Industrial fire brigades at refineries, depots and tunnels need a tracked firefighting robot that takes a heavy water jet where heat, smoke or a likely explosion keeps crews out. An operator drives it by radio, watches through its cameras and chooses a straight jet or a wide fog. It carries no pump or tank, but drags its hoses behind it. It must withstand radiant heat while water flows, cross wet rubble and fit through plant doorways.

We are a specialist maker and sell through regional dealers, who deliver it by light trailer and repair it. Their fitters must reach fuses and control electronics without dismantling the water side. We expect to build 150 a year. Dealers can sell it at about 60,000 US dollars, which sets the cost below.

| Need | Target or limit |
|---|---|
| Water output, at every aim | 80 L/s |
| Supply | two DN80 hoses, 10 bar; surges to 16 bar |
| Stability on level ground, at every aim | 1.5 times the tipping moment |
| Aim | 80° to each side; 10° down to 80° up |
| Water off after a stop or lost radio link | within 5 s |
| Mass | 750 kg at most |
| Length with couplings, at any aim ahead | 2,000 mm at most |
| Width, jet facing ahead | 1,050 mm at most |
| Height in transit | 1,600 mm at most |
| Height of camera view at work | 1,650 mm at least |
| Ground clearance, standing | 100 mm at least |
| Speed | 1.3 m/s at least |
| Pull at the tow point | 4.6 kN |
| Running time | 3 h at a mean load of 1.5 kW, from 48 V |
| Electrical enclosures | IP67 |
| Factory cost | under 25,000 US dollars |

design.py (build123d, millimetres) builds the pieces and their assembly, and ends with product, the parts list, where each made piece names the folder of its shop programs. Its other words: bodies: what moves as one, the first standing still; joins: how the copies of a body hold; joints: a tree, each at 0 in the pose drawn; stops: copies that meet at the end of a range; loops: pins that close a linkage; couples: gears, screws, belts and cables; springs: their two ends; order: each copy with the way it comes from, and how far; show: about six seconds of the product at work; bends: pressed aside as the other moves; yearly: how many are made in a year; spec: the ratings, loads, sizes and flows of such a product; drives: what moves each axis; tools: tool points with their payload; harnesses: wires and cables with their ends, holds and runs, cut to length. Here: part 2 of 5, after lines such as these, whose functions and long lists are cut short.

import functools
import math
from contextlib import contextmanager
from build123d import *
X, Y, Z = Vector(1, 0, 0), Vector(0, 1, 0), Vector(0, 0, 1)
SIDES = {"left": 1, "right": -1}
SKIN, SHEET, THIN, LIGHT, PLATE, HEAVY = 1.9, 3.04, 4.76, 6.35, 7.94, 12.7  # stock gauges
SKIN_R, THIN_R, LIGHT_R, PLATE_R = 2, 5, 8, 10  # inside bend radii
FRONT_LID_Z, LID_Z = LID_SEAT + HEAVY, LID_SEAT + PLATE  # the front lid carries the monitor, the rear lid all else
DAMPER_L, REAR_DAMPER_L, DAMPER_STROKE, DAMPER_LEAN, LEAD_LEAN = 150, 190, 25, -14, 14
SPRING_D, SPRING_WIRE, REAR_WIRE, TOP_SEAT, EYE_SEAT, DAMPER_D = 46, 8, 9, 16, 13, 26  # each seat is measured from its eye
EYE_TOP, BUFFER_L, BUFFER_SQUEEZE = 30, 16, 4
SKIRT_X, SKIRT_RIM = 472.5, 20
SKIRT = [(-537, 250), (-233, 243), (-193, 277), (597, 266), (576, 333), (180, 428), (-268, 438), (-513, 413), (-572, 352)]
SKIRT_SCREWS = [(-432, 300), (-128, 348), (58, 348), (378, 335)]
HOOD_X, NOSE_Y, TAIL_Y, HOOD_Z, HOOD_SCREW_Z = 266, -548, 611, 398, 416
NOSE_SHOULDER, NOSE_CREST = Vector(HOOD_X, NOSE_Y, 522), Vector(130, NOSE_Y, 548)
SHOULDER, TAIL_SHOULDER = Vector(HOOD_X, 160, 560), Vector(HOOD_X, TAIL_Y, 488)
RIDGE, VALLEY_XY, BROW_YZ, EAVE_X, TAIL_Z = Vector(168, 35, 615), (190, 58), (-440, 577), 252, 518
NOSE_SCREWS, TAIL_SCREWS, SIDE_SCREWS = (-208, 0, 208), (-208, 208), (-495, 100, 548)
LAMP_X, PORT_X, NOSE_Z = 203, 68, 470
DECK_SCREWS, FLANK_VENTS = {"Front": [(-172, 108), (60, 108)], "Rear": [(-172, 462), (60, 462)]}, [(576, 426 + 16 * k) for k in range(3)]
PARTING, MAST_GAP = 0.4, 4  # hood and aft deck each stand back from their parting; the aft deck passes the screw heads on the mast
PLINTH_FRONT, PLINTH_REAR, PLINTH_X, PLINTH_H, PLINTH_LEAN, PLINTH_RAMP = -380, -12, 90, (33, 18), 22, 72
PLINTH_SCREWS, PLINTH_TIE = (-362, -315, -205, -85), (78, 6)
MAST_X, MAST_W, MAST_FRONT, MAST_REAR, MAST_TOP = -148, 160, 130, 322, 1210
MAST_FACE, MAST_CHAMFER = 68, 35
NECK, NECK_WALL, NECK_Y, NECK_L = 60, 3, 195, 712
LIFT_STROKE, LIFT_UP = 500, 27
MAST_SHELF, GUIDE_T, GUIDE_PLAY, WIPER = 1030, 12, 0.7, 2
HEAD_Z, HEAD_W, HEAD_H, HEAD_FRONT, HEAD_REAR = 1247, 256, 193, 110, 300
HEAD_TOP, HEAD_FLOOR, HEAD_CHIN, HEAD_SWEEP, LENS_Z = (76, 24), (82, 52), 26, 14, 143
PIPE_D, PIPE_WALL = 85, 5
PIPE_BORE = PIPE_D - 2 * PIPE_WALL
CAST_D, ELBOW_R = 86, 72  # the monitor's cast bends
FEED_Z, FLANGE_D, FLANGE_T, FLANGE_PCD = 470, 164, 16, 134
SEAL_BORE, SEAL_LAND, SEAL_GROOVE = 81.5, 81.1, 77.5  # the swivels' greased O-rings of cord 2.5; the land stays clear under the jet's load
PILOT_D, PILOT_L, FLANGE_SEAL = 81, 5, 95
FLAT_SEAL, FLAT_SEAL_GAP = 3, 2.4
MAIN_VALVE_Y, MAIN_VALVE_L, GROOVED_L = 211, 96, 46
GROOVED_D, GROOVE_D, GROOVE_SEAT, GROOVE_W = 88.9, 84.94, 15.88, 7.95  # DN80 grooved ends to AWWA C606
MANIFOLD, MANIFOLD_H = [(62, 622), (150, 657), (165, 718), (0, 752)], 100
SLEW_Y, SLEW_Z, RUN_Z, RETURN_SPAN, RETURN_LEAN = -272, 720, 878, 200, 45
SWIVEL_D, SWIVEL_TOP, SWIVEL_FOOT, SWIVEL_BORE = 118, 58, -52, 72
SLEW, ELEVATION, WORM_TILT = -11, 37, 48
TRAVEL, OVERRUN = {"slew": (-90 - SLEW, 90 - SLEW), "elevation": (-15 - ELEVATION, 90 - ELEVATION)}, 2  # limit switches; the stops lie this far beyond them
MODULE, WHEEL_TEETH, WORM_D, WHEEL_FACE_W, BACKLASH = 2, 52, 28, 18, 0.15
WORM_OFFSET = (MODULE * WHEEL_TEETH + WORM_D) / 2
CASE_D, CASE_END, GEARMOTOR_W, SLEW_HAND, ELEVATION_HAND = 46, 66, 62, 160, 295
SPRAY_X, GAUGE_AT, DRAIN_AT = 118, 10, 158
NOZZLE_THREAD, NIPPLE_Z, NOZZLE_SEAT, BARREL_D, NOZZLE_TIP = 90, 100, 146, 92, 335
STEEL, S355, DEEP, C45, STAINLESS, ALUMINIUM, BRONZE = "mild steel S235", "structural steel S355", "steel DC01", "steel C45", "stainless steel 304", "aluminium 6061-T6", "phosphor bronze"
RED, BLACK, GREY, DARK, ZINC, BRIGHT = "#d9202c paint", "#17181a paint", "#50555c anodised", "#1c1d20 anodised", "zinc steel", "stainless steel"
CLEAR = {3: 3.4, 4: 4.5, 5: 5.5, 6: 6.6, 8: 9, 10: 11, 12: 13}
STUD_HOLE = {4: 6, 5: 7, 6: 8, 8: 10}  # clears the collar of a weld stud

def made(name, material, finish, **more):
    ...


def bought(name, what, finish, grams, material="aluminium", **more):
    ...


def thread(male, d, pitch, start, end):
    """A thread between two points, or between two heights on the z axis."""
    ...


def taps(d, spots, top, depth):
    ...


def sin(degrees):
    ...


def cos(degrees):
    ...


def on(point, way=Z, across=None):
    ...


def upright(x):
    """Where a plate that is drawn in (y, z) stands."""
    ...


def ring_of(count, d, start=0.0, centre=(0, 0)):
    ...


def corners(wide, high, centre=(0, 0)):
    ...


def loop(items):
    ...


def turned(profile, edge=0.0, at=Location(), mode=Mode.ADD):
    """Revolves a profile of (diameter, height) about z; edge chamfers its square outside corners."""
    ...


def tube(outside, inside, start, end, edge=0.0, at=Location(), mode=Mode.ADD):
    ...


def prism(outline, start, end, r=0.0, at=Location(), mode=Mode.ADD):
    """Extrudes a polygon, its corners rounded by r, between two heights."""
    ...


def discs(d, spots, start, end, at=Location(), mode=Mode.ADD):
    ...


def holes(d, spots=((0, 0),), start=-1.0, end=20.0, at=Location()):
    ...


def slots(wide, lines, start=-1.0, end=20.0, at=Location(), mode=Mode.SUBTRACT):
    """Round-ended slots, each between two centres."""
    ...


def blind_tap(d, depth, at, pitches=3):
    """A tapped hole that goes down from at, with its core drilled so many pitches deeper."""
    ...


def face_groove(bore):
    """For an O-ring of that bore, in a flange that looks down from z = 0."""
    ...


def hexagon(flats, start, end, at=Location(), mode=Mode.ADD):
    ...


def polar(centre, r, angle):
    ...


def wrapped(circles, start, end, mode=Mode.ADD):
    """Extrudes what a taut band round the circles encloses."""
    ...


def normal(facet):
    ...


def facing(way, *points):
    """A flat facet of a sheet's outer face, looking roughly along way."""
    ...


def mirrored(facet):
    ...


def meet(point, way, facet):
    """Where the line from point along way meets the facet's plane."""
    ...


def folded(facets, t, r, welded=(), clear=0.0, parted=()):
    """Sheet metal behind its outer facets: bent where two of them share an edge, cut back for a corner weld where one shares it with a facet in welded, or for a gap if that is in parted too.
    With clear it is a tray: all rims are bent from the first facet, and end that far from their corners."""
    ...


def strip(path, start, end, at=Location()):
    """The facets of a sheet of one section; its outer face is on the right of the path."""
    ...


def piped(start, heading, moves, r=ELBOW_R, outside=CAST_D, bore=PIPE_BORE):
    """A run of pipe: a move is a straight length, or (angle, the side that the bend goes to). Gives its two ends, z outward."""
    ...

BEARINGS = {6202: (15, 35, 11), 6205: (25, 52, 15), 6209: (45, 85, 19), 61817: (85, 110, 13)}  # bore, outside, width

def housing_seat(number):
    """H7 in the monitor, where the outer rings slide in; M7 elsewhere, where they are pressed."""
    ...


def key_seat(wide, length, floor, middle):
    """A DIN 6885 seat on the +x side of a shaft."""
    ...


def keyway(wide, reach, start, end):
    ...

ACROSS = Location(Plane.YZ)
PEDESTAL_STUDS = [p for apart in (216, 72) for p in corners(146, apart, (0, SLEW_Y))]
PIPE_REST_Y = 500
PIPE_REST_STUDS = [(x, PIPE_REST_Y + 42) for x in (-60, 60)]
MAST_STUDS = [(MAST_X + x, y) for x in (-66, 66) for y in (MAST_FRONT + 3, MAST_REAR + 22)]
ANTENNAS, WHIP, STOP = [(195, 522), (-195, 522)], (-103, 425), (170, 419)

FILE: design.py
@bought("Bump buffer", f"polyurethane die spring 25 x 10.5 x {BUFFER_L}, 90 Shore A", "#b3261e rubber", 8, "TPU")
def make_bump_buffer():  # adds 3 kN over the last of the stroke, before the damper can bottom
    with BuildPart() as part:
        tube(25, 10.5, 0, BUFFER_L)
    return part.part


@made("Spring", "spring steel", "#b9bcc0 paint")
def make_spring():  # 89 N/mm; 2.5 kN and 630 MPa with Wahl's factor at full stroke
    with BuildPart() as part:
        tube(SPRING_D, SPRING_D - 2 * SPRING_WIRE, 0, DAMPER_L - TOP_SEAT - EYE_SEAT)
    return part.part


@made("Rear spring", "spring steel", "#b9bcc0 paint")
def make_rear_spring():  # the last three stations take the jet's reaction: 115 N/mm; 3.4 kN and 620 MPa with Wahl's factor at full stroke
    with BuildPart() as part:
        tube(SPRING_D, SPRING_D - 2 * REAR_WIRE, 0, REAR_DAMPER_L - TOP_SEAT - EYE_SEAT)
    return part.part


def skirt(side):
    face = facing(X * side, *[(side * SKIRT_X, y, z) for y, z in SKIRT])
    rims = [[b, a, a - X * side * SKIRT_RIM, b - X * side * SKIRT_RIM] for a, b in loop(face) if max(a.Z, b.Z) > 300]
    folded([face, *rims], SKIN, SKIN_R, clear=3)
    holes(CLEAR[6], SKIRT_SCREWS, -3, 3, upright(side * SKIRT_X))


@made("Left skirt", DEEP, RED)
def make_left_skirt():
    with BuildPart() as part:
        skirt(1)
    return part.part


@made("Right skirt", DEEP, RED)
def make_right_skirt():
    with BuildPart() as part:
        skirt(-1)
    return part.part


# ---------------------------------------------------------------- hood

VALLEY = meet((*VALLEY_XY, 0), Z, [NOSE_CREST, NOSE_SHOULDER, SHOULDER])
BROW = meet((0, *BROW_YZ), X, [NOSE_CREST, VALLEY, RIDGE])
AFT_SLOPE = Vector(0, TAIL_Y - RIDGE.Y, TAIL_Z - RIDGE.Z)
EAVE = meet((EAVE_X, RIDGE.Y, RIDGE.Z), AFT_SLOPE, [VALLEY, SHOULDER, RIDGE])
TAIL_EAVE = meet((0, TAIL_Y, TAIL_Z), X, [SHOULDER, TAIL_SHOULDER, EAVE])
NOSE_FOOT, TAIL_FOOT = Vector(HOOD_X, NOSE_Y, HOOD_Z), Vector(HOOD_X, TAIL_Y, HOOD_Z)


def both_halves(way, *half):
    half = [Vector(p) for p in half]
    return facing(way, *half, *mirrored(half))


NOSE = both_halves(-Y, NOSE_FOOT, NOSE_SHOULDER, NOSE_CREST)
TAIL = both_halves(Y, TAIL_FOOT, TAIL_SHOULDER, TAIL_EAVE)
BONNET, FORE_DECK, AFT_DECK = both_halves(Z, NOSE_CREST, BROW), both_halves(Z, BROW, RIDGE), both_halves(Z, RIDGE, EAVE, TAIL_EAVE)
FLANK = [facing(X, NOSE_FOOT, TAIL_FOOT, TAIL_SHOULDER, SHOULDER, NOSE_SHOULDER), facing(Z, NOSE_SHOULDER, SHOULDER, VALLEY, NOSE_CREST)]
CHEEK, GILL, BEVEL = facing(X, NOSE_CREST, VALLEY, RIDGE, BROW), facing(Z, VALLEY, SHOULDER, EAVE, RIDGE), facing(X, SHOULDER, TAIL_SHOULDER, TAIL_EAVE, EAVE)
AFT = [AFT_DECK, BEVEL, mirrored(BEVEL), TAIL]  # stays on the robot, round mast and antennas
FORE = [NOSE, BONNET, FORE_DECK, *FLANK, CHEEK, GILL, *map(mirrored, [*FLANK, CHEEK, GILL])]  # slides off forward for service; the two part along their creases
HOOD = FORE + AFT
FRONT = on((0, NOSE_Y, 0), -Y, X)
MAST_PLAN = [(-MAST_W / 2, MAST_REAR - SKIN), (-MAST_W / 2, MAST_FRONT + MAST_CHAMFER), (-MAST_FACE / 2, MAST_FRONT), (MAST_FACE / 2, MAST_FRONT), (MAST_W / 2, MAST_FRONT + MAST_CHAMFER), (MAST_W / 2, MAST_REAR - SKIN)]


def on_aft_deck(spot):
    return on(meet((*spot, 0), Z, AFT_DECK), normal(AFT_DECK), X)


DECK_SOCKET = on_aft_deck((125, 62))  # outside the sweep of the slew handwheel
SOCKET_TAB = 56
NOSE_SOCKET = on_aft_deck((78, 44)) * on((0, 0, -SKIN - SOCKET_TAB / 2), -Y, X)


def mast_plan(out, rear):
    """The mast's outline, grown by out, as far back as rear."""
    slope = math.atan2(MAST_CHAMFER, (MAST_W - MAST_FACE) / 2)
    half = [(MAST_FACE / 2 + out * math.tan(slope / 2), MAST_FRONT - out), (MAST_W / 2 + out, MAST_FRONT + MAST_CHAMFER - out * math.tan(math.pi / 4 - slope / 2)), (MAST_W / 2 + out, rear)]
    return half + [(-x, y) for x, y in reversed(half)]


def facet_slots(wide, facet, lines):
    """Slots between points on a facet."""
    plane = Plane(facet[0], z_dir=normal(facet))
    slots(wide, [[tuple(plane.to_local_coords(p))[:2] for p in line] for line in lines], -SKIN - 0.5, 0.5, Location(plane))


def turned_over(facet):
    """Where a flat panel of the left side lies when it is used on the right."""
    n, along = normal(facet), (facet[1] - facet[0]).normalized()
    flip = lambda v: Vector(-v.X, v.Y, v.Z)
    return on(flip(facet[0] - n * SKIN), -flip(n), flip(along)) * on(facet[0], n, along).inverse()


@made("Hood deck", DEEP, RED)
def make_hood_deck():
    with BuildPart() as part:
        folded([FORE_DECK, BONNET], SKIN, SKIN_R, HOOD, parted=AFT)
        slots(FLANGE_D + 7, [((0, 0), (0, 400))], -5, 1, on(meet((0, SLEW_Y, 0), Z, FORE_DECK), normal(FORE_DECK), X))  # under the plinth: it passes the monitor
    return part.part


@made("Aft deck", DEEP, RED)
def make_aft_deck():
    with BuildPart() as part:
        folded(AFT[:3], SKIN, SKIN_R, HOOD, parted=FORE)
        holes(22.4, start=-5, at=DECK_SOCKET)
        for d, spot in ((34, ANTENNAS[0]), (34, ANTENNAS[1]), (24, WHIP), (48, STOP), *[(7, p) for row in DECK_SCREWS.values() for p in row]):
            holes(d, start=-5, at=on_aft_deck(spot))
        aft = Plane(AFT_DECK[0], z_dir=normal(AFT_DECK))
        prism([tuple(aft.to_local_coords(meet((MAST_X + x, y, 0), Z, AFT_DECK)))[:2] for x, y in mast_plan(MAST_GAP, MAST_REAR + MAST_GAP)], -5, 1, 2, Location(aft), Mode.SUBTRACT)
    return part.part


def deck_post(name):
    """Stands on the rear lid under one of the aft deck's screws; drawn in (y, z)."""
    y, under = DECK_SCREWS[name][0][1], [p - normal(AFT_DECK) * SKIN for p in AFT_DECK]
    top = [tuple(meet((0, y + u, 0), Z, under))[1:] for u in (10, -10)]
    screw = Plane(on_aft_deck((0, y)) * Pos(0, 0, -SKIN))
    prism([(y - 10, LID_Z), (y + 10, LID_Z), *top], -HEAVY / 2, HEAVY / 2)
    blind_tap(6, 12, ACROSS.inverse() * Location(screw))


@made("Front post", STEEL, BLACK)
def make_front_post():
    with BuildPart() as part:
        deck_post("Front")
    return part.part


@made("Rear post", STEEL, BLACK)
def make_rear_post():
    with BuildPart() as part:
        deck_post("Rear")
    return part.part


@made("Socket tab", STEEL, RED)
def make_socket_tab():
    with BuildPart() as part:
        prism(corners(44, SOCKET_TAB), -THIN, 0)
        holes(22.4, start=-6)
    return part.part


def flank(side):
    folded([facet if side > 0 else mirrored(facet) for facet in FLANK], SKIN, SKIN_R, HOOD, parted=AFT)
    holes(7, [(y, HOOD_SCREW_Z) for y in SIDE_SCREWS], -3, 3, upright(side * HOOD_X))
    slots(3.5, [((y - 8, z - 4), (y + 8, z + 4)) for y, z in FLANK_VENTS], -3, 3, upright(side * HOOD_X))


@made("Left flank", DEEP, RED)
def make_left_flank():
    with BuildPart() as part:
        flank(1)
    return part.part


@made("Right flank", DEEP, RED)
def make_right_flank():
    with BuildPart() as part:
        flank(-1)
    return part.part


@made("Hood cheek", DEEP, RED)
def make_hood_cheek():
    along = (VALLEY - NOSE_CREST).normalized()
    up = normal(CHEEK).cross(along)
    with BuildPart() as part:
        folded([CHEEK], SKIN, SKIN_R, HOOD)
        feet = [NOSE_CREST + along * (150 + 29 * k) + up * 9 for k in range(10)]
        facet_slots(7, CHEEK, [(p, p + up * (8 + 1.2 * k)) for k, p in enumerate(feet)])
    return part.part


@made("Hood gill", DEEP, RED)
def make_hood_gill():
    along, up = (SHOULDER - VALLEY).normalized(), (RIDGE - VALLEY).normalized()
    with BuildPart() as part:
        folded([GILL], SKIN, SKIN_R, HOOD, parted=AFT)
        feet = [VALLEY + along * (14 + 15 * k) + up * 9 for k in range(6)]
        facet_slots(5, GILL, [(p, p + up * (35 - 3 * k)) for k, p in enumerate(feet)] + [(feet[-1], feet[-1] + along * 26)])
    return part.part


@made("Hood nose", DEEP, RED)
def make_hood_nose():
    with BuildPart() as part:
        folded([NOSE], SKIN, SKIN_R, HOOD)
        for d, x in ((60.4, -LAMP_X), (60.4, LAMP_X), (30.4, -PORT_X), (42.4, PORT_X)):
            holes(d, [(x, NOSE_Z)], -3, at=FRONT)
        holes(7, [(x, HOOD_SCREW_Z) for x in NOSE_SCREWS], -3, at=FRONT)
        slots(4, [((8 * k - 32, NOSE_Z - h), (8 * k - 32, NOSE_Z + h)) for k, h in enumerate((8, 18, 12, 8, 18, 8, 12, 18, 8))], -3, at=FRONT)
    return part.part


@made("Hood tail", DEEP, RED)
def make_hood_tail():
    back = on((0, TAIL_Y, 0), -Y, X)
    with BuildPart() as part:
        folded([TAIL], SKIN, SKIN_R, HOOD, parted=FORE)
        slots(PIPE_D + 3, [((0, HOOD_Z - 50), (0, FEED_Z))], at=back)
        holes(7, [(x, HOOD_SCREW_Z) for x in TAIL_SCREWS], at=back)
    return part.part


PLINTH_TOP = both_halves(Z, *[meet((PLINTH_X, y, 0), Z, FORE_DECK) + Z * h for y, h in zip((PLINTH_FRONT, PLINTH_REAR), PLINTH_H)])


def plinth_foot(p):
    spread, ramp = (math.tan(math.radians(lean)) for lean in (PLINTH_LEAN, PLINTH_RAMP))
    up = normal(PLINTH_TOP)
    return meet(p, X * math.copysign(spread, p.X) + up.cross(X) * (ramp if p.Y > SLEW_Y else -spread) - up, [q + Z * (2.3 if p.Y > SLEW_Y else 1) for q in FORE_DECK])


PLINTH_WALLS = [[b, a, plinth_foot(a), plinth_foot(b)] for a, b in loop(PLINTH_TOP)]
PLINTH_MIDDLE, TAB_H = on(meet((0, SLEW_Y, 0), Z, PLINTH_TOP), normal(PLINTH_TOP), X), 9
PLINTH_TIES = [PLINTH_MIDDLE * Pos(side * PLINTH_TIE[0], PLINTH_TIE[1]) * Rot(0, 0, 90 * side) for side in SIDES.values()]


def plinth_feet():
    """Where the inside of a side wall meets the deck: x along the deck, y up the wall."""
    places = []
    for wall in PLINTH_WALLS:
        n, along = normal(wall), (wall[3] - wall[2]).normalized()
        if abs(n.X) > 0.5:
            places += [on(meet(wall[2] + along * ((y - wall[2].Y) / along.Y) - n * SKIN, n.cross(along), FORE_DECK), n, along) for y in PLINTH_SCREWS]
    return places


def plinth_screws():
    return [at * Pos(0, TAB_H, SKIN) for at in plinth_feet()]


@made("Plinth block", STEEL, RED)
def make_plinth_block():
    lean = 90 - Plane(plinth_feet()[0]).z_dir.get_angle(normal(FORE_DECK))
    with BuildPart() as part:
        prism([(0, 0), (TAB_H + 6, 0), (TAB_H + 6, -12), (12 * sin(lean) / cos(lean), -12)], -HEAVY / 2, HEAVY / 2, at=ACROSS)
        holes(4, [(0, TAB_H)], -13)
    return part.part


def plinth(side):
    """Parted at the slew axis, so that it comes off with the monitor in place"""
    folded([PLINTH_TOP, *PLINTH_WALLS], SKIN, SKIN_R, clear=1.9)
    holes(98, start=-5, at=PLINTH_MIDDLE)
    for at in plinth_screws() + PLINTH_TIES:
        holes(CLEAR[4] + 0.5, start=-3, end=1, at=at)
    prism(corners(400, 800, (0, side * (0.2 - 400))), -100, 10, at=PLINTH_MIDDLE, mode=Mode.SUBTRACT)


@made("Plinth", DEEP, RED)
def make_plinth():
    with BuildPart() as part:
        plinth(1)
    return part.part


@made("Plinth front", DEEP, RED)
def make_plinth_front():
    with BuildPart() as part:
        plinth(-1)
    return part.part


@made("Weld tab", STEEL, RED)
def make_weld_tab():
    with BuildPart() as part:
        prism(corners(22, TAB_H + 6, (0, 3 - TAB_H / 2)), -THIN, 0)
        holes(4, start=-6)
    return part.part


# ---------------------------------------------------------------- mast, lift and head: x from the mast's middle

GUIDE_SCREWS = corners(84, 56, (0, NECK_Y))
LIFT_Y, LIFT_FOOT, LIFT_TUBE = NECK_Y - 8, 8, 600
LIFT_SCREWS = corners(110, 36, (0, LIFT_Y))
MAST_FOOT_Z, NECK_TOP = LID_Z + HEAVY, HEAD_Z - PLATE
LIFT_PIN_Z = NECK_TOP - 165
SHELF_SCREW, MAST_PLUG_Z = (NECK_Y + 5, MAST_SHELF - PLATE / 2), 732
MAST_PORTS = [on(sum(wall, Vector()) / 4, normal(wall)) for wall in strip(MAST_PLAN, MAST_FOOT_Z, MAST_FOOT_Z + 96)[1:3]]  # cable ways under the hood
BACK_SCREWS = [(s * (MAST_W / 2 - SKIN - TAB_H), z) for z in (520, MAST_SHELF - PLATE / 2, MAST_TOP - PLATE / 2) for s in (1, -1)]
LIFT = f"linear actuator 24 V 40 W, stroke {LIFT_STROKE}, 500 N, self-locking lead screw with end switches, IP67"


@made("Mast casing", DEEP, RED)
def make_mast_casing():
    with BuildPart() as part:
        folded(strip(MAST_PLAN, MAST_FOOT_Z, MAST_TOP), SKIN, SKIN_R)
        slots(6, [((-13, MAST_TOP - 16 - 13 * k), (13, MAST_TOP - 16 - 13 * k)) for k in range(3)], -3, 1, on((0, MAST_FRONT, 0), -Y, X))
        slots(5, [((252, MAST_TOP - 30 - 12 * k), (292, MAST_TOP - 30 - 12 * k)) for k in range(6)], -MAST_W, MAST_W, ACROSS)
        holes(CLEAR[4], [SHELF_SCREW], -MAST_W, MAST_W, ACROSS)
        for at in (on((0, MAST_FRONT, MAST_PLUG_Z), -Y), *MAST_PORTS):
            holes(24, start=-3, at=at)
    return part.part


@made("Mast back", DEEP, RED)
def make_mast_back():
    with BuildPart() as part:
        prism(corners(MAST_W, MAST_TOP - MAST_FOOT_Z - 35, (0, (MAST_TOP + MAST_FOOT_Z + 35) / 2)), 0, SKIN, 1)
        holes(CLEAR[4], BACK_SCREWS)
    return part.part


@made("Mast foot", STEEL, RED)
def make_mast_foot():
    with BuildPart() as part:
        prism(corners(MAST_W, MAST_REAR - MAST_FRONT + 50, (0, (MAST_FRONT + MAST_REAR) / 2 + 13)), 0, HEAVY, 8)
        holes(STUD_HOLE[8], [(x - MAST_X, y) for x, y in MAST_STUDS])
        holes(6, LIFT_SCREWS)
    return part.part


def mast_rib():
    prism(mast_plan(-SKIN - 0.02, MAST_REAR - SKIN), -PLATE, 0, 3)
    prism(corners(NECK + 3, NECK + 3, (0, NECK_Y)), -PLATE, 0, 5, mode=Mode.SUBTRACT)
    holes(5, GUIDE_SCREWS, -10)
    for x, _ in BACK_SCREWS[:2]:
        blind_tap(4, 10, on((x, MAST_REAR - SKIN, -PLATE / 2), Y))


@made("Mast cap", STEEL, RED)
def make_mast_cap():
    with BuildPart() as part:
        mast_rib()
    return part.part


@made("Mast shelf", STEEL, RED)
def make_mast_shelf():
    with BuildPart() as part:
        mast_rib()
        for side in (1, -1):
            blind_tap(4, 10, on((side * (MAST_W / 2 - SKIN), SHELF_SCREW[0], -PLATE / 2), X * side))
    return part.part


@bought("Mast plug", "blind grommet for a 24 hole", "black rubber", 6, "rubber EPDM")
def make_mast_plug():
    with BuildPart() as part:
        turned([(0, 6), (20, 6), (32, 2), (32, 0), (24, 0), (24, -SKIN), (26, -SKIN), (22, -5), (0, -5)])
    return part.part


@bought("Mast grommet", "open grommet for a 24 hole, bore 18", "black rubber", 3, "rubber EPDM")
def make_mast_grommet():
    with BuildPart() as part:
        turned([(18, 2), (30, 2), (30, 0), (24, 0), (24, -SKIN), (26, -SKIN), (23, -4), (18, -4)])
    return part.part


@made("Neck guide", "acetal (POM)", "black plastic")
def make_neck_guide():
    with BuildPart() as part:
        prism(corners(100, 76, (0, NECK_Y)), -GUIDE_T, 0, 3)
        prism(corners(NECK + GUIDE_PLAY, NECK + GUIDE_PLAY, (0, NECK_Y)), -GUIDE_T, 0, 5, mode=Mode.SUBTRACT)
        holes(CLEAR[5], GUIDE_SCREWS, -GUIDE_T)
    return part.part


@made("Neck wiper", "rubber NBR", "black rubber")
def make_neck_wiper():
    with BuildPart() as part:
        prism(corners(100, 76, (0, NECK_Y)), -WIPER, 0, 3)
        prism(corners(NECK, NECK, (0, NECK_Y)), -WIPER, 0, 5, mode=Mode.SUBTRACT)
        holes(CLEAR[5], GUIDE_SCREWS, -WIPER)
    return part.part


@made("Neck", "aluminium 6063-T6", DARK)
def make_neck():
    with BuildPart() as part:
        prism(corners(NECK, NECK), -NECK_L, 0, 5)
        prism(corners(NECK - 2 * NECK_WALL, NECK - 2 * NECK_WALL), -NECK_L, 0, 5 - NECK_WALL, mode=Mode.SUBTRACT)
        holes(8, start=-NECK, end=NECK, at=on((0, 0, LIFT_PIN_Z - NECK_TOP), Y))
    return part.part


@made("Neck flange", ALUMINIUM, DARK)
def make_neck_flange():
    with BuildPart() as part:
        prism(corners(120, 90, (0, NECK_Y)), 0, PLATE, 8)
        prism(corners(48, 48, (0, NECK_Y)), 0, PLATE, 6, mode=Mode.SUBTRACT)
        holes(5, corners(100, 70, (0, NECK_Y)))
    return part.part


@bought("Lift actuator", LIFT, "aluminium", 2600)
def make_lift_actuator():
    with BuildPart() as part:
        prism(corners(126, 50), 0, LIFT_FOOT, 6)
        prism(corners(90, 44), LIFT_FOOT, 60, 12)
        tube(32, 0, 60, LIFT_TUBE)
        holes(20.1, start=66, end=LIFT_TUBE)
        holes(26.1, start=66, end=86 + LIFT_STROKE)
        holes(CLEAR[6], [(x, y - LIFT_Y) for x, y in LIFT_SCREWS])
    return part.part


@bought("Lift rod", LIFT, "chrome", 700, "steel")
def make_lift_rod():
    with BuildPart() as part:
        nut = MAST_FOOT_Z + 66 + LIFT_UP - LIFT_PIN_Z
        turned([(0, nut), (26, nut), (26, nut + 20), (20, nut + 20), (20, 12), (0, 12)], 0.5)
        holes(8.1, start=-15, end=15, at=on((0, 0, 0), Y))
    return part.part


HEAD_OUTLINE = [(HEAD_FLOOR[0], 0), (HEAD_W / 2, HEAD_FLOOR[1]), (HEAD_W / 2, HEAD_H - HEAD_TOP[1]), (HEAD_TOP[0], HEAD_H)]
CHIN, TEMPLE = Vector(HEAD_CHIN, HEAD_FRONT, 0), Vector(HEAD_TOP[0], HEAD_FRONT, HEAD_H)
HEAD_RIM = [meet((x, 0, z), Y, [CHIN, TEMPLE, CHIN + Vector(cos(HEAD_SWEEP), sin(HEAD_SWEEP), 0)]) for x, z in HEAD_OUTLINE]
HEAD_END = [Vector(x, HEAD_REAR - SKIN, z) for x, z in HEAD_OUTLINE]
FACE, WING = both_halves(-Y, CHIN, TEMPLE), facing(-Y, CHIN, *HEAD_RIM)
JAW, EAR, SLOPE = (facing(X, HEAD_RIM[k], HEAD_RIM[k + 1], HEAD_END[k + 1], HEAD_END[k]) for k in range(3))
CROWN, THROAT = both_halves(Z, TEMPLE, HEAD_END[3]), both_halves(-Z, CHIN, HEAD_RIM[0], HEAD_END[0])
HEAD = [FACE, CROWN, THROAT, WING, JAW, EAR, SLOPE, *map(mirrored, [WING, JAW, EAR, SLOPE])]
HEAD_SCREWS = [(s * (HEAD_W / 2 - SKIN - TAB_H), z) for s in (1, -1) for z in (72, 150)]
CAMERA_THREAD, GAS_SCREWS = 42, [(-40, 137), (40, 137)]


@made("Head face", DEEP, RED)
def make_head_face():
    with BuildPart() as part:
        folded([FACE, WING, mirrored(WING)], SKIN, SKIN_R, HEAD)
        holes(CAMERA_THREAD + 0.4, start=-3, at=on((0, HEAD_FRONT, LENS_Z), -Y))
        for side, wing in ((1, WING), (-1, mirrored(WING))):
            starts = [(48 + 17 * i + 2 * j, 24 + 11 * j + 5 * i) for i in range(3) for j in range(5) if (i, j) != (2, 0)]
            facet_slots(3.5, wing, [[meet((side * (x + u), 0, z + u * 0.3), Y, wing) for u in (0, 9)] for x, z in starts])
    return part.part

@made("Head chin", STEEL, RED)
def make_head_chin():
    with BuildPart() as part:
        prism([(-24, 4), (24, 4), (49, 94), (-49, 94)], 0, THIN, 3)
    return part.part


@made("Head crown", DEEP, RED)
def make_head_crown():
    with BuildPart() as part:
        folded([CROWN, SLOPE, EAR, mirrored(SLOPE), mirrored(EAR)], SKIN, SKIN_R, HEAD)
    return part.part


@made("Head floor", DEEP, RED)
def make_head_floor():
    with BuildPart() as part:
        folded([THROAT, JAW, mirrored(JAW)], SKIN, SKIN_R, HEAD)
        prism(corners(50, 50, (0, NECK_Y)), -1, 3, 6, mode=Mode.SUBTRACT)
        holes(CLEAR[5], corners(100, 70, (0, NECK_Y)))
        holes(CLEAR[4], GAS_SCREWS)
    return part.part


@made("Head back", DEEP, RED)
def make_head_back():
    with BuildPart() as part:
        prism(HEAD_OUTLINE + [(-x, z) for x, z in reversed(HEAD_OUTLINE)], 0, SKIN, 4)
        holes(CAMERA_THREAD + 0.4, [(0, LENS_Z)])
        holes(CLEAR[4], HEAD_SCREWS)
    return part.part


@made("Lens ring", ALUMINIUM, "#e4e6e8 anodised", threads=[thread(False, CAMERA_THREAD, 1.5, 0, 7)])
def make_lens_ring():
    with BuildPart() as part:
        turned([(CAMERA_THREAD, 0), (66, 0), (66, 4), (60, 7), (CAMERA_THREAD, 7)], 0.5)
        holes(3, ring_of(4, 52), 4)  # for a pin spanner
    return part.part


# ---------------------------------------------------------------- inlets and feed pipe

FLANGE_Z = FEED_Z + NIPPLE_Z  # a second outlet bend turns the feed upward
BASE_Z = FLANGE_Z + FLANGE_T
MANIFOLD_PLAN = [(-x, y) for x, y in MANIFOLD[2::-1]] + MANIFOLD + [(-MANIFOLD[2][0], MANIFOLD[2][1])]
MANIFOLD_WALLS = strip(MANIFOLD_PLAN, FEED_Z - MANIFOLD_H / 2, FEED_Z + MANIFOLD_H / 2)
INLETS = [on(sum(wall, Vector()) / 4 + (wall[0] - wall[1]).normalized() * 14 * side, normal(wall), Z) for wall, side in zip(MANIFOLD_WALLS[5:], (1, -1))]
STUB_L, STUB_THREAD, COUPLING_DROOP = 62, 22, 20
MAIN_VALVE_AT = Pos(0, MAIN_VALVE_Y, FEED_Z)
VALVE_ENDS = [MAIN_VALVE_AT * on(way * MAIN_VALVE_L / 2, way, X) for way in (-Y, Y)]
PIPE_STARTS, PIPE_L = [at * Pos(0, 0, GROOVED_L) for at in VALVE_ENDS], MANIFOLD[0][1] - MAIN_VALVE_Y - MAIN_VALVE_L / 2 - GROOVED_L  # the valve lies midway between bend and manifold
SUMP, PRESSURE_PORT = (0, 700), Rot(0, 0, -25) * on((PIPE_D / 2, 0, 50), X)


@made("Manifold front", STAINLESS, RED)
def make_manifold_front():
    with BuildPart() as part:
        folded(MANIFOLD_WALLS[:5], PLATE, PLATE_R, MANIFOLD_WALLS[5:])
        holes(PIPE_BORE, start=-8, at=on((0, MANIFOLD[0][1], FEED_Z), -Y))
    return part.part


@made("Manifold rear", STAINLESS, RED)
def make_manifold_rear():
    with BuildPart() as part:
        folded(MANIFOLD_WALLS[5:], PLATE, PLATE_R, MANIFOLD_WALLS[:5])
        for at in INLETS:
            holes(PIPE_BORE, start=-8, at=at)
    return part.part


@made("Manifold cover", STAINLESS, RED)
def make_manifold_cover():
    with BuildPart() as part:
        prism(MANIFOLD_PLAN[:-1], 0, HEAVY, 8)
    return part.part


@made("Manifold floor", STAINLESS, RED)
def make_manifold_floor():  # the waterway's lowest point: its valve drains the manifold when the pressure is off, and feed pipe and riser once the main valve is opened
    with BuildPart() as part:
        prism(MANIFOLD_PLAN[:-1], 0, HEAVY, 8)
        holes(16, [SUMP])
    return part.part


@made("Inlet stub", STAINLESS, RED, threads=[thread(True, NOZZLE_THREAD, 2, STUB_L + STUB_THREAD, STUB_L + 4)])
def make_inlet_stub():
    with BuildPart() as part:
        turned([(PIPE_BORE, 0), (88, 0), (88, 30), (98, 36), (98, STUB_L), (86, STUB_L), (86, STUB_L + 4), (NOZZLE_THREAD, STUB_L + 4), (NOZZLE_THREAD, STUB_L + STUB_THREAD), (PIPE_BORE, STUB_L + STUB_THREAD)], 1)
    return part.part


DROOP = Pos(0, 0, 62) * Rot(0, -COUPLING_DROOP, 0)


@bought("Hose coupling", "DN80 quick hose coupling PN16 with ball joint and check flap, M90 x 2", DARK, 2300, threads=[thread(False, NOZZLE_THREAD, 2, 0, STUB_THREAD + FLAT_SEAL_GAP)])
def make_hose_coupling():
    with BuildPart() as part:
        turned([(0, 0), (100, 0), (100, 26), (90, 30), (90, 55), (0, 55)], 1)
        with Locations(DROOP):
            Sphere(53)
        for way in (Y, -Y):  # the ball joint's pivot screws
            tube(24, 0, 40, 55, 1, DROOP * on((0, 0, 0), way))
            hexagon(14, 55, 61, DROOP * on((0, 0, 0), way))
        prism(corners(122, 18), -22, -6, 4, DROOP)  # lugs for a hook spanner
        turned([(0, 5), (90, 5), (90, 55), (100, 60), (100, 100), (108, 100), (108, 118), (96, 118), (96, 130), (0, 130)], 1, DROOP)
        turned([(0, 0), (NOZZLE_THREAD, 0), (NOZZLE_THREAD, STUB_THREAD + FLAT_SEAL_GAP), (PIPE_BORE, STUB_THREAD + FLAT_SEAL_GAP), (PIPE_BORE, 73), (0, 73)], mode=Mode.SUBTRACT)
        holes(80, start=0, end=131, at=DROOP)
    return part.part


@made("Feed pipe", STAINLESS, BRIGHT)
def make_feed_pipe():
    with BuildPart() as part:
        tube(PIPE_D, PIPE_BORE, 0, PIPE_L)
    return part.part


@made("Inlet pipe", STAINLESS, RED)
def make_inlet_pipe():  # its sensor reads the hoses' pressure before the main valve opens
    with BuildPart() as part:
        tube(PIPE_D, PIPE_BORE, 0, PIPE_L)
        holes(16, start=-10, end=2, at=PRESSURE_PORT)
    return part.part


def grooved_end(length, at=Location()):
    back = GROOVE_SEAT + GROOVE_W
    turned([(PIPE_BORE, 0), (GROOVED_D - 1, 0), (GROOVED_D, 0.5), (GROOVED_D, GROOVE_SEAT), (GROOVE_D, GROOVE_SEAT), (GROOVE_D, back), (GROOVED_D, back), (GROOVED_D, length), (PIPE_BORE, length)], at=at)


@made("Grooved nipple", STAINLESS, BRIGHT)
def make_grooved_nipple():
    with BuildPart() as part:
        grooved_end(GROOVED_L)
    return part.part


MAIN_VALVE = "butterfly valve DN80 PN16, grooved ends, EPDM-coated disc, with modulating spring-return actuator 24 V 40 W, 35 N m, 3 s each way, set point 0 to 10 V into 100k, position output 0 to 10 V, IP67"
DISC_T, VALVE_STEM_D, VALVE_NECK, VALVE_DRIVE = 14, 11, 88, (112, 190, 104)


@bought("Main valve", MAIN_VALVE, "dark grey paint", 5600, "cast iron")
def make_main_valve():  # it stands at the angle that its set point asks; its spring shuts it whenever its supply is off
    with BuildPart() as part:
        for way in (Y, -Y):
            grooved_end(MAIN_VALVE_L / 2, on(way * MAIN_VALVE_L / 2, -way))
        tube(34, 0, -60, VALVE_NECK, 1, ACROSS)
        prism(corners(*VALVE_DRIVE[1:]), VALVE_NECK, VALVE_NECK + VALVE_DRIVE[0], 14, ACROSS)
        holes(PIPE_BORE, start=-MAIN_VALVE_L, end=MAIN_VALVE_L, at=on((0, 0, 0), Y))
        holes(VALVE_STEM_D + 0.1, start=-54.1, end=VALVE_NECK + 20.1, at=ACROSS)
    return part.part


@bought("Valve disc", MAIN_VALVE, "black paint", 450, "stainless steel")
def make_valve_disc():
    with BuildPart() as part:
        Sphere(PIPE_BORE / 2 - 0.05, rotation=(90, 0, 0))
        Box(PIPE_BORE, DISC_T, PIPE_BORE, mode=Mode.INTERSECT)
        tube(VALVE_STEM_D, 0, -54, VALVE_NECK + 20, at=ACROSS)
    return part.part


PIPE_CLAMP, CLAMP_BOLT_X, CLAMP_LUG, CLAMP_SEAL = "hinged pipe clamp for DN80 grooved ends, rigid, PN25, one bolt M10", 71, 14, (102, 26)


@bought("Coupling half", PIPE_CLAMP, "#d9662a paint", 520, "ductile iron")
def make_coupling_half():
    keys = [(CLAMP_SEAL[0], CLAMP_SEAL[1] / 2), (GROOVED_D + 1, CLAMP_SEAL[1] / 2), (GROOVED_D + 1, GROOVE_SEAT), (GROOVE_D, GROOVE_SEAT), (GROOVE_D, 23), (104, 23), (114, 15)]
    with BuildPart() as part:
        turned(keys + [(d, -z) for d, z in reversed(keys)])
        prism(corners(30, 2 * CLAMP_LUG, (CLAMP_BOLT_X - 3, 0)), -14, 14)
        prism(corners(200, 120, (0, 0.5 - 60)), -30, 30, mode=Mode.SUBTRACT)
        holes(13.4, [(-58.5, 0)], -30, 0)
        discs(13, [(-58.5, 0)], 0, 14)  # hinge knuckle
        holes(CLEAR[10], at=on((CLAMP_BOLT_X, 0, 0), Y))
    return part.part


@bought("Coupling gasket", "C-section gasket for a DN80 grooved coupling", "black rubber", 45, "rubber EPDM")
def make_coupling_gasket():  # the water presses its lips onto both ends
    (outside, wide), lip = CLAMP_SEAL, GROOVED_D - 2.4
    half = [(outside, wide / 2), (lip, wide / 2), (lip, 4), (outside - 6, 8)]
    with BuildPart() as part:
        turned(half + [(d, -z) for d, z in reversed(half)])
    return part.part


@bought("Pressure sensor", "pressure transmitter 0 to 16 bar, G1/4, 12 V, 4 to 20 mA, IP67", BRIGHT, 80, "stainless steel", threads=[thread(True, 13.16, 1.337, 0, -10)])
def make_pressure_sensor():
    with BuildPart() as part:
        turned([(0, -10), (13.16, -10), (13.16, 0), (20, 0), (20, 38), (12, 38), (12, 48), (0, 48)])
        hexagon(22, 0, 10)
    return part.part


@made("Feed flange", STAINLESS, BRIGHT)
def make_feed_flange():  # it seals on its face, and its recess has room for the weld's pull
    with BuildPart() as part:
        floor = FLANGE_T - PILOT_L - 1
        turned([(PIPE_BORE, 0), (FLANGE_D, 0), (FLANGE_D, FLANGE_T), (PILOT_D + 1, FLANGE_T), (PILOT_D + 1, floor), (PIPE_BORE, floor)], 1)
        holes(10, ring_of(8, FLANGE_PCD, 22.5))
    return part.part


@made("Inlet gasket", "rubber EPDM", "black rubber")
def make_inlet_gasket():
    with BuildPart() as part:
        tube(NOZZLE_THREAD - 0.4, PIPE_BORE + 2, 0, FLAT_SEAL)
    return part.part


@made("Pedestal leg", STAINLESS, BRIGHT)
def make_pedestal_leg():
    with BuildPart() as part:
        prism([(-120, FRONT_LID_Z + PLATE), (120, FRONT_LID_Z + PLATE), (58, FLANGE_Z), (-58, FLANGE_Z)], 0, PLATE)
        holes(70, [(0, FEED_Z + 15)])
    return part.part


@made("Pedestal foot", STAINLESS, BRIGHT)
def make_pedestal_foot():
    with BuildPart() as part:
        prism(corners(180, 260, (0, SLEW_Y)), 0, PLATE, 12)
        holes(STUD_HOLE[8], PEDESTAL_STUDS)
    return part.part


@made("Pipe rest", STAINLESS, BRIGHT)
def make_pipe_rest():
    with BuildPart() as part:
        folded(strip([(PIPE_REST_Y, FEED_Z + 55), (PIPE_REST_Y, LID_Z), (PIPE_REST_Y + 56, LID_Z)], -78, 78, ACROSS), THIN, THIN_R)
        slots(PIPE_D + 0.2, [((0, FEED_Z), (0, FEED_Z + 100))], -10, 10, on((0, PIPE_REST_Y, 0), -Y, X))
        holes(STUD_HOLE[8], PIPE_REST_STUDS, LID_Z - 1, LID_Z + THIN + 1)
    return part.part


# ---------------------------------------------------------------- monitor

# The jet's line meets both axes, so its reaction puts no torque on the worms.
TURRET = Pos(0, SLEW_Y, 0) * Rot(0, 0, SLEW)
ABEAM, AHEAD = Plane(TURRET).x_dir, -Plane(TURRET).y_dir
LEAN, JET = AHEAD * sin(RETURN_LEAN) - Z * cos(RETURN_LEAN), AHEAD * cos(ELEVATION) + Z * sin(ELEVATION)
ELEVATION_X = ELBOW_R - SWIVEL_FOOT
RETURN_X, RISE = ELEVATION_X + SWIVEL_TOP, RUN_Z - SLEW_Z - SWIVEL_TOP
TRUNNION = Vector(0, SLEW_Y, RUN_Z) + LEAN * RETURN_SPAN
SLEW_AT = TURRET * Pos(0, 0, SLEW_Z)
ELEVATION_AT = on(TRUNNION + ABEAM * ELEVATION_X, ABEAM, AHEAD * cos(WORM_TILT) - Z * sin(WORM_TILT))
NOZZLE_AT = on(TRUNNION, JET, ABEAM)
WORM_AT = on((0, WORM_OFFSET, 0), -X, -Y)  # in a swivel: z toward the motor, x toward the wheel
RISER, RISER_AT = [RISE - ELBOW_R, (90, X), RETURN_X - ELBOW_R], on((0, SLEW_Y, RUN_Z - RISE), AHEAD, ABEAM)  # each bend lies flat, and starts along y
RETURN, RETURN_AT = [(90, X), RETURN_SPAN - 2 * ELBOW_R, (90, -Y)], on(Vector(0, SLEW_Y, RUN_Z) + ABEAM * RETURN_X, LEAN.cross(ABEAM), LEAN)
OUTLET, OUTLET_AT = [(90, X), NIPPLE_Z - ELBOW_R], on(TRUNNION + ABEAM * ELBOW_R, ABEAM.cross(JET), JET)
STEADY_Z, STEADY_FOOT = RETURN_SPAN * sin(WORM_TILT + RETURN_LEAN), WORM_OFFSET + RETURN_SPAN * cos(WORM_TILT + RETURN_LEAN) - CAST_D / 2
RACE_IN = 17  # the swivel's bearings lie this far each side of the worm
RACE_OUT = RACE_IN + BEARINGS[61817][2]
WHEEL_KEY_FLOOR, WHEEL_KEY_REACH = 39, 45.3  # DIN 6885, 6 x 6
WORM_SEAT, WORM_L, WORM_WINDOW = 34, 44, 35
WORM_LEAD, WORM_ROOT, WORM_TIP = math.pi * MODULE, WORM_D / 2 - 1.25 * MODULE, WORM_D / 2 + MODULE
WORM_SHOULDER = WORM_SEAT + BEARINGS[6202][2]
GEARMOTOR_SCREWS = ring_of(4, 70)[1:]
GEARMOTOR_PIN, MOTOR_SEAT, MOTOR_PAD, MOTOR_END = CASE_END + GEARMOTOR_W + 7, CASE_END - LIGHT, 80, 148
GEARMOTOR_DUTY, WORM_EFFICIENCY = {"slew": (210, 2), "elevation": (90, 4.7)}, 0.4  # rpm and N m
GEARMOTORS = {name: f"DC geared motor 24 V 45 W, 3 A, right-angle, {rpm} rpm, {torque} N m, 0.7 N m to turn it back, bore 14, with multi-turn absolute encoder (CAN), IP67"
              for name, (rpm, torque) in GEARMOTOR_DUTY.items()}


def on_return(angle, twist=0):
    """On the outside of the return bend, z out of the wall; a negative twist turns it toward the underside."""
    out = Y * sin(angle) - X * cos(angle)
    way = out * cos(twist) + Z * sin(twist)
    return on(X * (ELBOW_R if angle < 90 else RETURN_SPAN - ELBOW_R) + out * ELBOW_R + way * CAST_D / 2, way)


SPRAY_PORT, GAUGE_PORT, DRAIN_PORT = on((SPRAY_X, RISE + CAST_D / 2, 0), Y, X), on_return(GAUGE_AT), on_return(DRAIN_AT, -50)


def monitor_base_blank():
    top = SLEW_Z + SWIVEL_FOOT - BASE_Z
    pilot = [(SWIVEL_BORE, -PILOT_L), (PILOT_D, -PILOT_L), (PILOT_D, 0)]
    turned([*pilot, (FLANGE_D, 0), (FLANGE_D, FLANGE_T), (96, FLANGE_T), (92, FLANGE_T + 2), (92, top), (PIPE_BORE, top), (PIPE_BORE, 20), (SWIVEL_BORE, 6)], 1)


@made("Monitor base", STAINLESS, BRIGHT)
def make_monitor_base():
    with BuildPart() as part:
        monitor_base_blank()
        face_groove(FLANGE_SEAL)
        holes(CLEAR[10], ring_of(8, FLANGE_PCD, 22.5))
    return part.part


@made("Riser bend", STAINLESS, BRIGHT)
def make_riser_bend():
    with BuildPart() as part:
        piped((0, 0, 0), Y, RISER)
        holes(25, start=-10, end=2, at=SPRAY_PORT)
    return part.part


@made("Return bend", STAINLESS, BRIGHT)
def make_return_bend():
    with BuildPart() as part:
        piped((0, 0, 0), Y, RETURN)
        for at in (GAUGE_PORT, DRAIN_PORT):
            holes(16, start=-10, end=2, at=at)
    return part.part


@made("Outlet bend", STAINLESS, BRIGHT)
def make_outlet_bend():
    with BuildPart() as part:
        piped((0, 0, 0), Y, OUTLET)
    return part.part


@made("Worm steady", STAINLESS, BRIGHT)
def make_worm_steady():  # the long worm runs clear in it, and leans on it when the handwheel is pushed aside
    with BuildPart() as part:
        prism([(STEADY_FOOT, -16), (STEADY_FOOT, 16), (-14, 13), (-14, -13)], -PLATE / 2, PLATE / 2, 4)
        holes(14.5, start=-PLATE)
    return part.part


@made("Swivel spigot", STAINLESS, BRIGHT, threads=[thread(True, 84, 1.5, 39, RACE_OUT + 2)])
def make_swivel_spigot():
    seat, land = BEARINGS[61817][0] + 0.01, SEAL_LAND
    with BuildPart() as part:
        turned([(PIPE_BORE, SWIVEL_FOOT), (92, SWIVEL_FOOT), (92, -RACE_OUT), (seat, -RACE_OUT), (seat, RACE_OUT - 1), (land, RACE_OUT - 1), (land, RACE_OUT + 2), (84, RACE_OUT + 2), (84, 38), (land, 39.3),
                (land, 46), (SEAL_GROOVE, 46), (SEAL_GROOVE, 49.5), (land, 49.5), (land, 52.5), (80, 54), (SWIVEL_BORE, 54), (SWIVEL_BORE, SWIVEL_FOOT + 14)], 1)
        key_seat(6, 28, WHEEL_KEY_FLOOR, 0)
    return part.part


@made("Swivel housing", STAINLESS, BRIGHT, threads=[thread(False, 112, 1.5, -42, -RACE_OUT - 3)])
def make_swivel_housing():
    seat = housing_seat(61817)
    with BuildPart() as part:
        rings = [p for z in (-28, 27, 34) for p in ((SWIVEL_D, z), (SWIVEL_D - 1, z), (SWIVEL_D - 1, z + 2), (SWIVEL_D, z + 2))]
        turned([(112, -42), (SWIVEL_D, -42), *rings, (SWIVEL_D, 42), (108, 46), (108, 50), (98, 54), (92, SWIVEL_TOP), (PIPE_BORE, SWIVEL_TOP), (PIPE_BORE, 55), (SEAL_BORE, 55), (SEAL_BORE, 43), (SEAL_BORE + 2, 41), (102, 41),
                (102, RACE_OUT), (seat, RACE_OUT), (seat, -RACE_OUT), (112.4, -RACE_OUT), (112.4, -RACE_OUT - 3), (112, -RACE_OUT - 3)], 0.6)
        holes(WORM_WINDOW, start=-60, end=60, at=WORM_AT)  # window for the worm
        holes(16, start=50, end=62, at=SENSOR_WAY)
    return part.part


SENSOR_WAY, SENSOR_BOSS = on((0, 0, 9), -Y), 9
WHEEL_TIP, MAGNET_RING_D = 54.6, 104  # the worm wheel's tips pass through the bearings' seat
MAGNET_D, MAGNET_L, MAGNET_FLOOR, MAGNET_Z = 4, 3, 48.5, 12.5
MAGNETS = {name: [Rot(0, 0, end) * on((0, -MAGNET_FLOOR, MAGNET_Z), -Y) for end in ends] for name, ends in TRAVEL.items()}
FINGER_W, FINGER_R, STOP_Z = 18, 60, -64


@made("Stop finger", STAINLESS, BRIGHT)
def make_stop_finger():  # stands on the worm case, behind the swivel
    with BuildPart() as part:
        prism([(-FINGER_W / 2, STOP_Z), (FINGER_W / 2, STOP_Z), (FINGER_W / 2, -CASE_D / 2), (-FINGER_W / 2, -CASE_D / 2)], -HEAVY, 0)
    return part.part


def stop_sector(name, pipe):
    """A band on the pipe, with a lug at each end for the finger to meet."""
    lugs = [(Rot(0, 0, end - side * OVERRUN), side) for end, side in zip(TRAVEL[name], (1, -1))]
    tube(pipe + 18, 0, 0, PLATE)
    rim = [tuple((at * Pos(side * (FINGER_W / 2 + 14), y)).position)[:2] for at, side in lugs for y in (30, 300)[::side]]
    prism([(0, 0), *rim[:2], (0, 300), *rim[2:]], 0, PLATE, mode=Mode.INTERSECT)
    for at, side in lugs:
        prism(corners(14, 40, (side * (FINGER_W / 2 + 7), FINGER_R - 9)), 0, PLATE, 2, at)
    holes(pipe + 0.2)


@made("Slew stop", STAINLESS, BRIGHT)
def make_slew_stop():
    with BuildPart() as part:
        stop_sector("slew", 92)
    return part.part


@made("Elevation stop", STAINLESS, BRIGHT)
def make_elevation_stop():
    with BuildPart() as part:
        stop_sector("elevation", CAST_D)
    return part.part


@bought("Limit magnet", f"disc magnet NdFeB N42SH {MAGNET_D} x {MAGNET_L}, nickel-plated", "chrome", 0.3, "steel")
def make_limit_magnet():  # north out at one end of the travel, south at the other
    with BuildPart() as part:
        tube(MAGNET_D, 0, 0, MAGNET_L)
    return part.part


@made("Sensor boss", STAINLESS, BRIGHT)
def make_sensor_boss():  # M12 x 1
    with BuildPart() as part:
        turned([(12, -3), (15.8, -3), (15.8, 0), (22, 0), (22, SENSOR_BOSS), (12, SENSOR_BOSS)])
    return part.part


@made("Swivel ring", "stainless steel 316", BRIGHT, threads=[thread(True, 112, 1.5, -RACE_OUT - 3, -39)])
def make_swivel_ring():
    with BuildPart() as part:
        turned([(92.6, -48), (SWIVEL_D, -48), (SWIVEL_D, -42.3), (109.6, -42.3), (109.6, -39), (112, -39), (112, -RACE_OUT - 3), (109, -RACE_OUT - 1.5), (109, -RACE_OUT), (102, -RACE_OUT), (102, -34), (92.6, -34)], 0.6)
        holes(5, ring_of(4, 102), -49, -44)  # for a pin spanner
    return part.part


@made("Lock ring", BRONZE, "bronze", threads=[thread(False, 84, 1.5, RACE_OUT, RACE_OUT + 9)])
def make_lock_ring():
    with BuildPart() as part:
        turned([(84, RACE_OUT), (92, RACE_OUT), (100, RACE_OUT + 2), (100, RACE_OUT + 9), (84, RACE_OUT + 9)], 0.5)
        holes(4, ring_of(4, 92), RACE_OUT + 5, RACE_OUT + 10)
    return part.part


def wheel_root(z):
    return WORM_OFFSET - math.sqrt((WORM_TIP + MODULE / 4) ** 2 - z * z)


def wheel_flank(r, z, side):
    """How many degrees to that side the worm's thread sweeps out a tooth's gap, at radius r and height z."""
    reach, swept = math.acos(min(1, wheel_root(z) / r)), []
    for k in range(-40, 41):
        turn = reach * k / 40
        across, along = WORM_OFFSET - r * math.cos(turn), r * math.sin(turn)
        half = WORM_LEAD / 2 - worm_gap(math.hypot(across, z)) + BACKLASH
        swept.append(side * (turn - (along - side * half - MODULE / 2 * math.atan2(z, across)) / (WORM_OFFSET - WORM_D / 2)))
    return side * math.degrees(max(swept))


def wheel_gap(z):
    root = wheel_root(z)
    left, right = ([polar((0, 0), r, wheel_flank(r, z, side)) for r in (root + (WHEEL_TIP + 0.5 - root) * k for k in (0, 0.1, 0.3, 0.6, 1))] for side in (1, -1))
    with BuildSketch(Plane.XY.offset(z)) as section:
        with BuildLine():
            Spline(*left)
            Line(left[-1], right[-1])
            Spline(*right[::-1])
            Line(right[0], left[0])
        make_face()
    return section.sketch


@bought("Worm wheel", f"throated worm wheel with hub, module {MODULE}, {WHEEL_TEETH} teeth, for a right-hand worm of {WORM_D}, CuSn12, bored 85 with keyway", "bronze", 560, BRONZE)
def make_worm_wheel():  # its teeth bear along a line: 420 MPa at the elevation drive's peak torque; a gear maker plunge-hobs it, which the shop can't
    bore, face, rim = BEARINGS[61817][0] + 0.1, WHEEL_FACE_W / 2, 2 * WHEEL_TIP
    with BuildPart() as gap:
        loft([wheel_gap((face + 0.5) * k / 3) for k in range(-3, 4)])
    with BuildPart() as part:
        turned([(bore, -RACE_IN), (92.5, -RACE_IN), (97, -face), (rim, -face), (rim, face), (bore, face)])
        Torus(WORM_OFFSET, WORM_D / 2 - MODULE, mode=Mode.SUBTRACT)
        keyway(6, WHEEL_KEY_REACH, -RACE_IN, RACE_IN)
        with PolarLocations(0, WHEEL_TEETH, 180 / WHEEL_TEETH):
            add(gap.part, mode=Mode.SUBTRACT)
    return part.part


def magnet_ring_blank():
    bore, face = BEARINGS[61817][0] + 0.1, WHEEL_FACE_W / 2
    turned([(bore, face), (MAGNET_RING_D, face), (MAGNET_RING_D, RACE_IN - 1), (92.5, RACE_IN - 1), (92.5, RACE_IN), (bore, RACE_IN)], 0.4)


@made("Magnet ring", ALUMINIUM, "aluminium")
def make_magnet_ring():  # spaces the worm wheel from its bearing; each axis uses its own two pockets
    d = MAGNET_D + 0.1
    with BuildPart() as part:
        magnet_ring_blank()
        keyway(6, WHEEL_KEY_REACH, -RACE_IN, RACE_IN)
        for at in MAGNETS["slew"] + MAGNETS["elevation"]:
            turned([(0, -0.3 * d), (d, 0), (d, 10), (0, 10)], at=at, mode=Mode.SUBTRACT)
    return part.part


WORM_JOURNALS = BEARINGS[6202][0] + 0.01, BEARINGS[6202][0] - 0.01  # ground: k6 at the plug; g6 where it slides into the far bearing


def worm_blank(hand, allowance=0):
    (seat, far), tip = [d + allowance for d in WORM_JOURNALS], 2 * WORM_TIP
    turned([(0, -WORM_SHOULDER), (seat, -WORM_SHOULDER), (seat, -WORM_SEAT), (20, -WORM_SEAT), (20, -WORM_L / 2), (tip, 3 - WORM_L / 2), (tip, WORM_L / 2 - 3), (20, WORM_L / 2), (20, WORM_SEAT),
            (far, WORM_SEAT), (far, WORM_SHOULDER), (13.97, WORM_SHOULDER + 2), (13.97, hand + 10), (0, hand + 10)], 0.5)


def worm_gap(r):
    """Half the width of the worm's groove."""
    return WORM_LEAD / 4 + BACKLASH / 2 + (r - WORM_D / 2) * math.tan(math.radians(20))


def worm(hand):
    lead, root, tip, half = WORM_LEAD, WORM_ROOT, WORM_TIP + 0.5, worm_gap
    with BuildPart(mode=Mode.PRIVATE) as groove:
        with BuildLine() as path:
            Helix(lead, lead, WORM_D / 2)
        with BuildSketch(Plane.XZ):
            Polygon((root, -half(root)), (tip, -half(tip)), (tip, half(tip)), (root, half(root)), align=None)
        sweep(path=path.line, is_frenet=True)
    worm_blank(hand)
    for k in range(-4, 4):
        add(Pos(0, 0, k * lead) * groove.part, mode=Mode.SUBTRACT)
    holes(4, [(0, GEARMOTOR_PIN), (0, hand)], -10, 10, ACROSS)


@made("Slew worm", "stainless steel 420", BRIGHT)
def make_slew_worm():  # its thread is hardened and polished
    with BuildPart() as part:
        worm(SLEW_HAND)
    return part.part


@made("Elevation worm", "stainless steel 420", BRIGHT)
def make_elevation_worm():  # its thread is hardened and polished
    with BuildPart() as part:
        worm(ELEVATION_HAND)
    return part.part


@made("Worm case", STAINLESS, BRIGHT, threads=[thread(False, 38, 1.5, -55, -WORM_SHOULDER - 3)])
def make_worm_case():
    seat = housing_seat(6202)
    with BuildPart() as part:
        turned([(38, -55), (CASE_D, -55), (CASE_D, CASE_END), (28, CASE_END), (28, WORM_SHOULDER), (seat, WORM_SHOULDER), (seat, -WORM_SHOULDER), (38.4, -WORM_SHOULDER), (38.4, -WORM_SHOULDER - 3), (38, -WORM_SHOULDER - 3)], 0.8)
        holes(SWIVEL_D + 0.2, start=-30, end=30, at=WORM_AT.inverse())
    return part.part


@made("Worm plug", ALUMINIUM, DARK, threads=[thread(True, 38, 1.5, -WORM_SHOULDER - 2, -52.5)])
def make_worm_plug():
    with BuildPart() as part:
        turned([(0, -68), (50, -68), (50, -55.5), (35.6, -55.5), (35.6, -52.5), (38, -52.5), (38, -WORM_SHOULDER - 2), (34.5, -WORM_SHOULDER), (28, -WORM_SHOULDER), (28, -50), (0, -50)], 1)
        holes(5, ring_of(2, 34), -69, -64)  # for a pin spanner
    return part.part


def motor_seat():
    holes(CASE_D + 0.2, start=CASE_END - 10, end=CASE_END + 1)
    holes(CLEAR[6], GEARMOTOR_SCREWS, CASE_END - 10, CASE_END + 1)


@made("Motor plate", STAINLESS, BRIGHT)
def make_motor_plate():
    with BuildPart() as part:
        wrapped([((0, 0), 32)] + [(p, 11) for p in GEARMOTOR_SCREWS], MOTOR_SEAT, CASE_END)
        motor_seat()
    return part.part


def gearmotor():
    discs(16, GEARMOTOR_SCREWS, 0, 16)
    turned([(0, 0), (72, 0), (72, GEARMOTOR_W - 4), (64, GEARMOTOR_W), (0, GEARMOTOR_W)])
    turned([(0, 20), (52, 20), (52, 48), (60, 48), (60, MOTOR_END - 6), (54, MOTOR_END), (0, MOTOR_END)], 1, on((0, 0, GEARMOTOR_W / 2 + 1), X))
    prism(corners(30, 22, (MOTOR_PAD, 0)), GEARMOTOR_W / 2, GEARMOTOR_W + 1, 3)
    holes(24.1, end=GEARMOTOR_W)
    holes(6, GEARMOTOR_SCREWS, end=14)


def gearmotor_output():
    tube(24, 14, 1, GEARMOTOR_W + 14, 0.5)
    holes(4, [(0, GEARMOTOR_PIN - CASE_END)], -15, 15, ACROSS)


@bought("Slew gearmotor", GEARMOTORS["slew"], "black paint", 2100, "steel", threads=taps(6, GEARMOTOR_SCREWS, 0, -14))
def make_slew_gearmotor():
    with BuildPart() as part:
        gearmotor()
    return part.part


@bought("Slew output", GEARMOTORS["slew"], "steel", 200, "steel")
def make_slew_output():
    with BuildPart() as part:
        gearmotor_output()
    return part.part


@bought("Elevation gearmotor", GEARMOTORS["elevation"], "black paint", 2100, "steel", threads=taps(6, GEARMOTOR_SCREWS, 0, -14))
def make_elevation_gearmotor():
    with BuildPart() as part:
        gearmotor()
    return part.part


@bought("Elevation output", GEARMOTORS["elevation"], "steel", 200, "steel")
def make_elevation_output():
    with BuildPart() as part:
        gearmotor_output()
    return part.part


@bought("Handwheel", "three-spoke handwheel 125, bore 14", "black plastic", 190, "PA6")
def make_handwheel():
    with BuildPart() as part:
        turned([(0, -10), (24, -10), (24, 6), (108, 18), (108, 26), (24, 18), (0, 18)], 1)
        holes(38, ring_of(3, 66), 0, 30)
        with Locations((0, 0, 24)):
            Torus(53, 9.5)
        holes(14, start=-11, end=10.5)
        holes(4, start=-15, end=15, at=ACROSS)
    return part.part


@functools.cache
def make_pin(d, length):
    with BuildPart() as part:
        tube(d, 0.6 * d, -length / 2, length / 2, 0.3)
    return part.part


@bought("Swivel sensor", "Hall magnetic limit switch M12 x 1, 5 mT, one output for each pole, 12 V, open collector, IP67", BRIGHT, 40, "stainless steel", threads=[thread(True, 12, 1, 0, -12.5)])
def make_swivel_sensor():
    with BuildPart() as part:
        turned([(0, -12.5), (12, -12.5), (12, 0), (20, 0), (20, 13), (0, 13)], 0.5)
    return part.part


@made("Spray socket", STAINLESS, BRIGHT, threads=[thread(True, 26.44, 1.814, 48, 37)])
def make_spray_socket():  # G3/4
    with BuildPart() as part:
        turned([(18, -5), (24.8, -5), (24.8, 0), (34, 0), (34, 34), (23.5, 34), (23.5, 37), (26.44, 37), (26.44, 48), (18, 48)], 0.8)
    return part.part


@made("Gauge socket", STAINLESS, BRIGHT)
def make_gauge_socket():  # G1/4, also the drain's
    with BuildPart() as part:
        turned([(11.8, -4), (15.8, -4), (15.8, 0), (22, 0), (22, 16), (13.16, 16), (13.16, 3), (11.8, 3)], 0.5)
    return part.part


@bought("Pressure gauge", "pressure gauge 63, 0 to 25 bar, G1/4", "chrome", 210, "stainless steel", threads=[thread(True, 13.16, 1.337, 0, -10)])
def make_pressure_gauge():
    with BuildPart() as part:
        tube(13.16, 0, -10, 0)
        hexagon(14, 0, 14)
        tube(63, 0, -14, 14, 3, on((0, 0, 42), X))
    return part.part


@bought("Drain valve", "automatic drain valve G1/4", BRIGHT, 50, "stainless steel", threads=[thread(True, 13.16, 1.337, 0, -10)])
def make_drain_valve():
    with BuildPart() as part:
        tube(13.16, 0, -10, 0)
        hexagon(19, 0, 12)
    return part.part


VALVE_H = 98
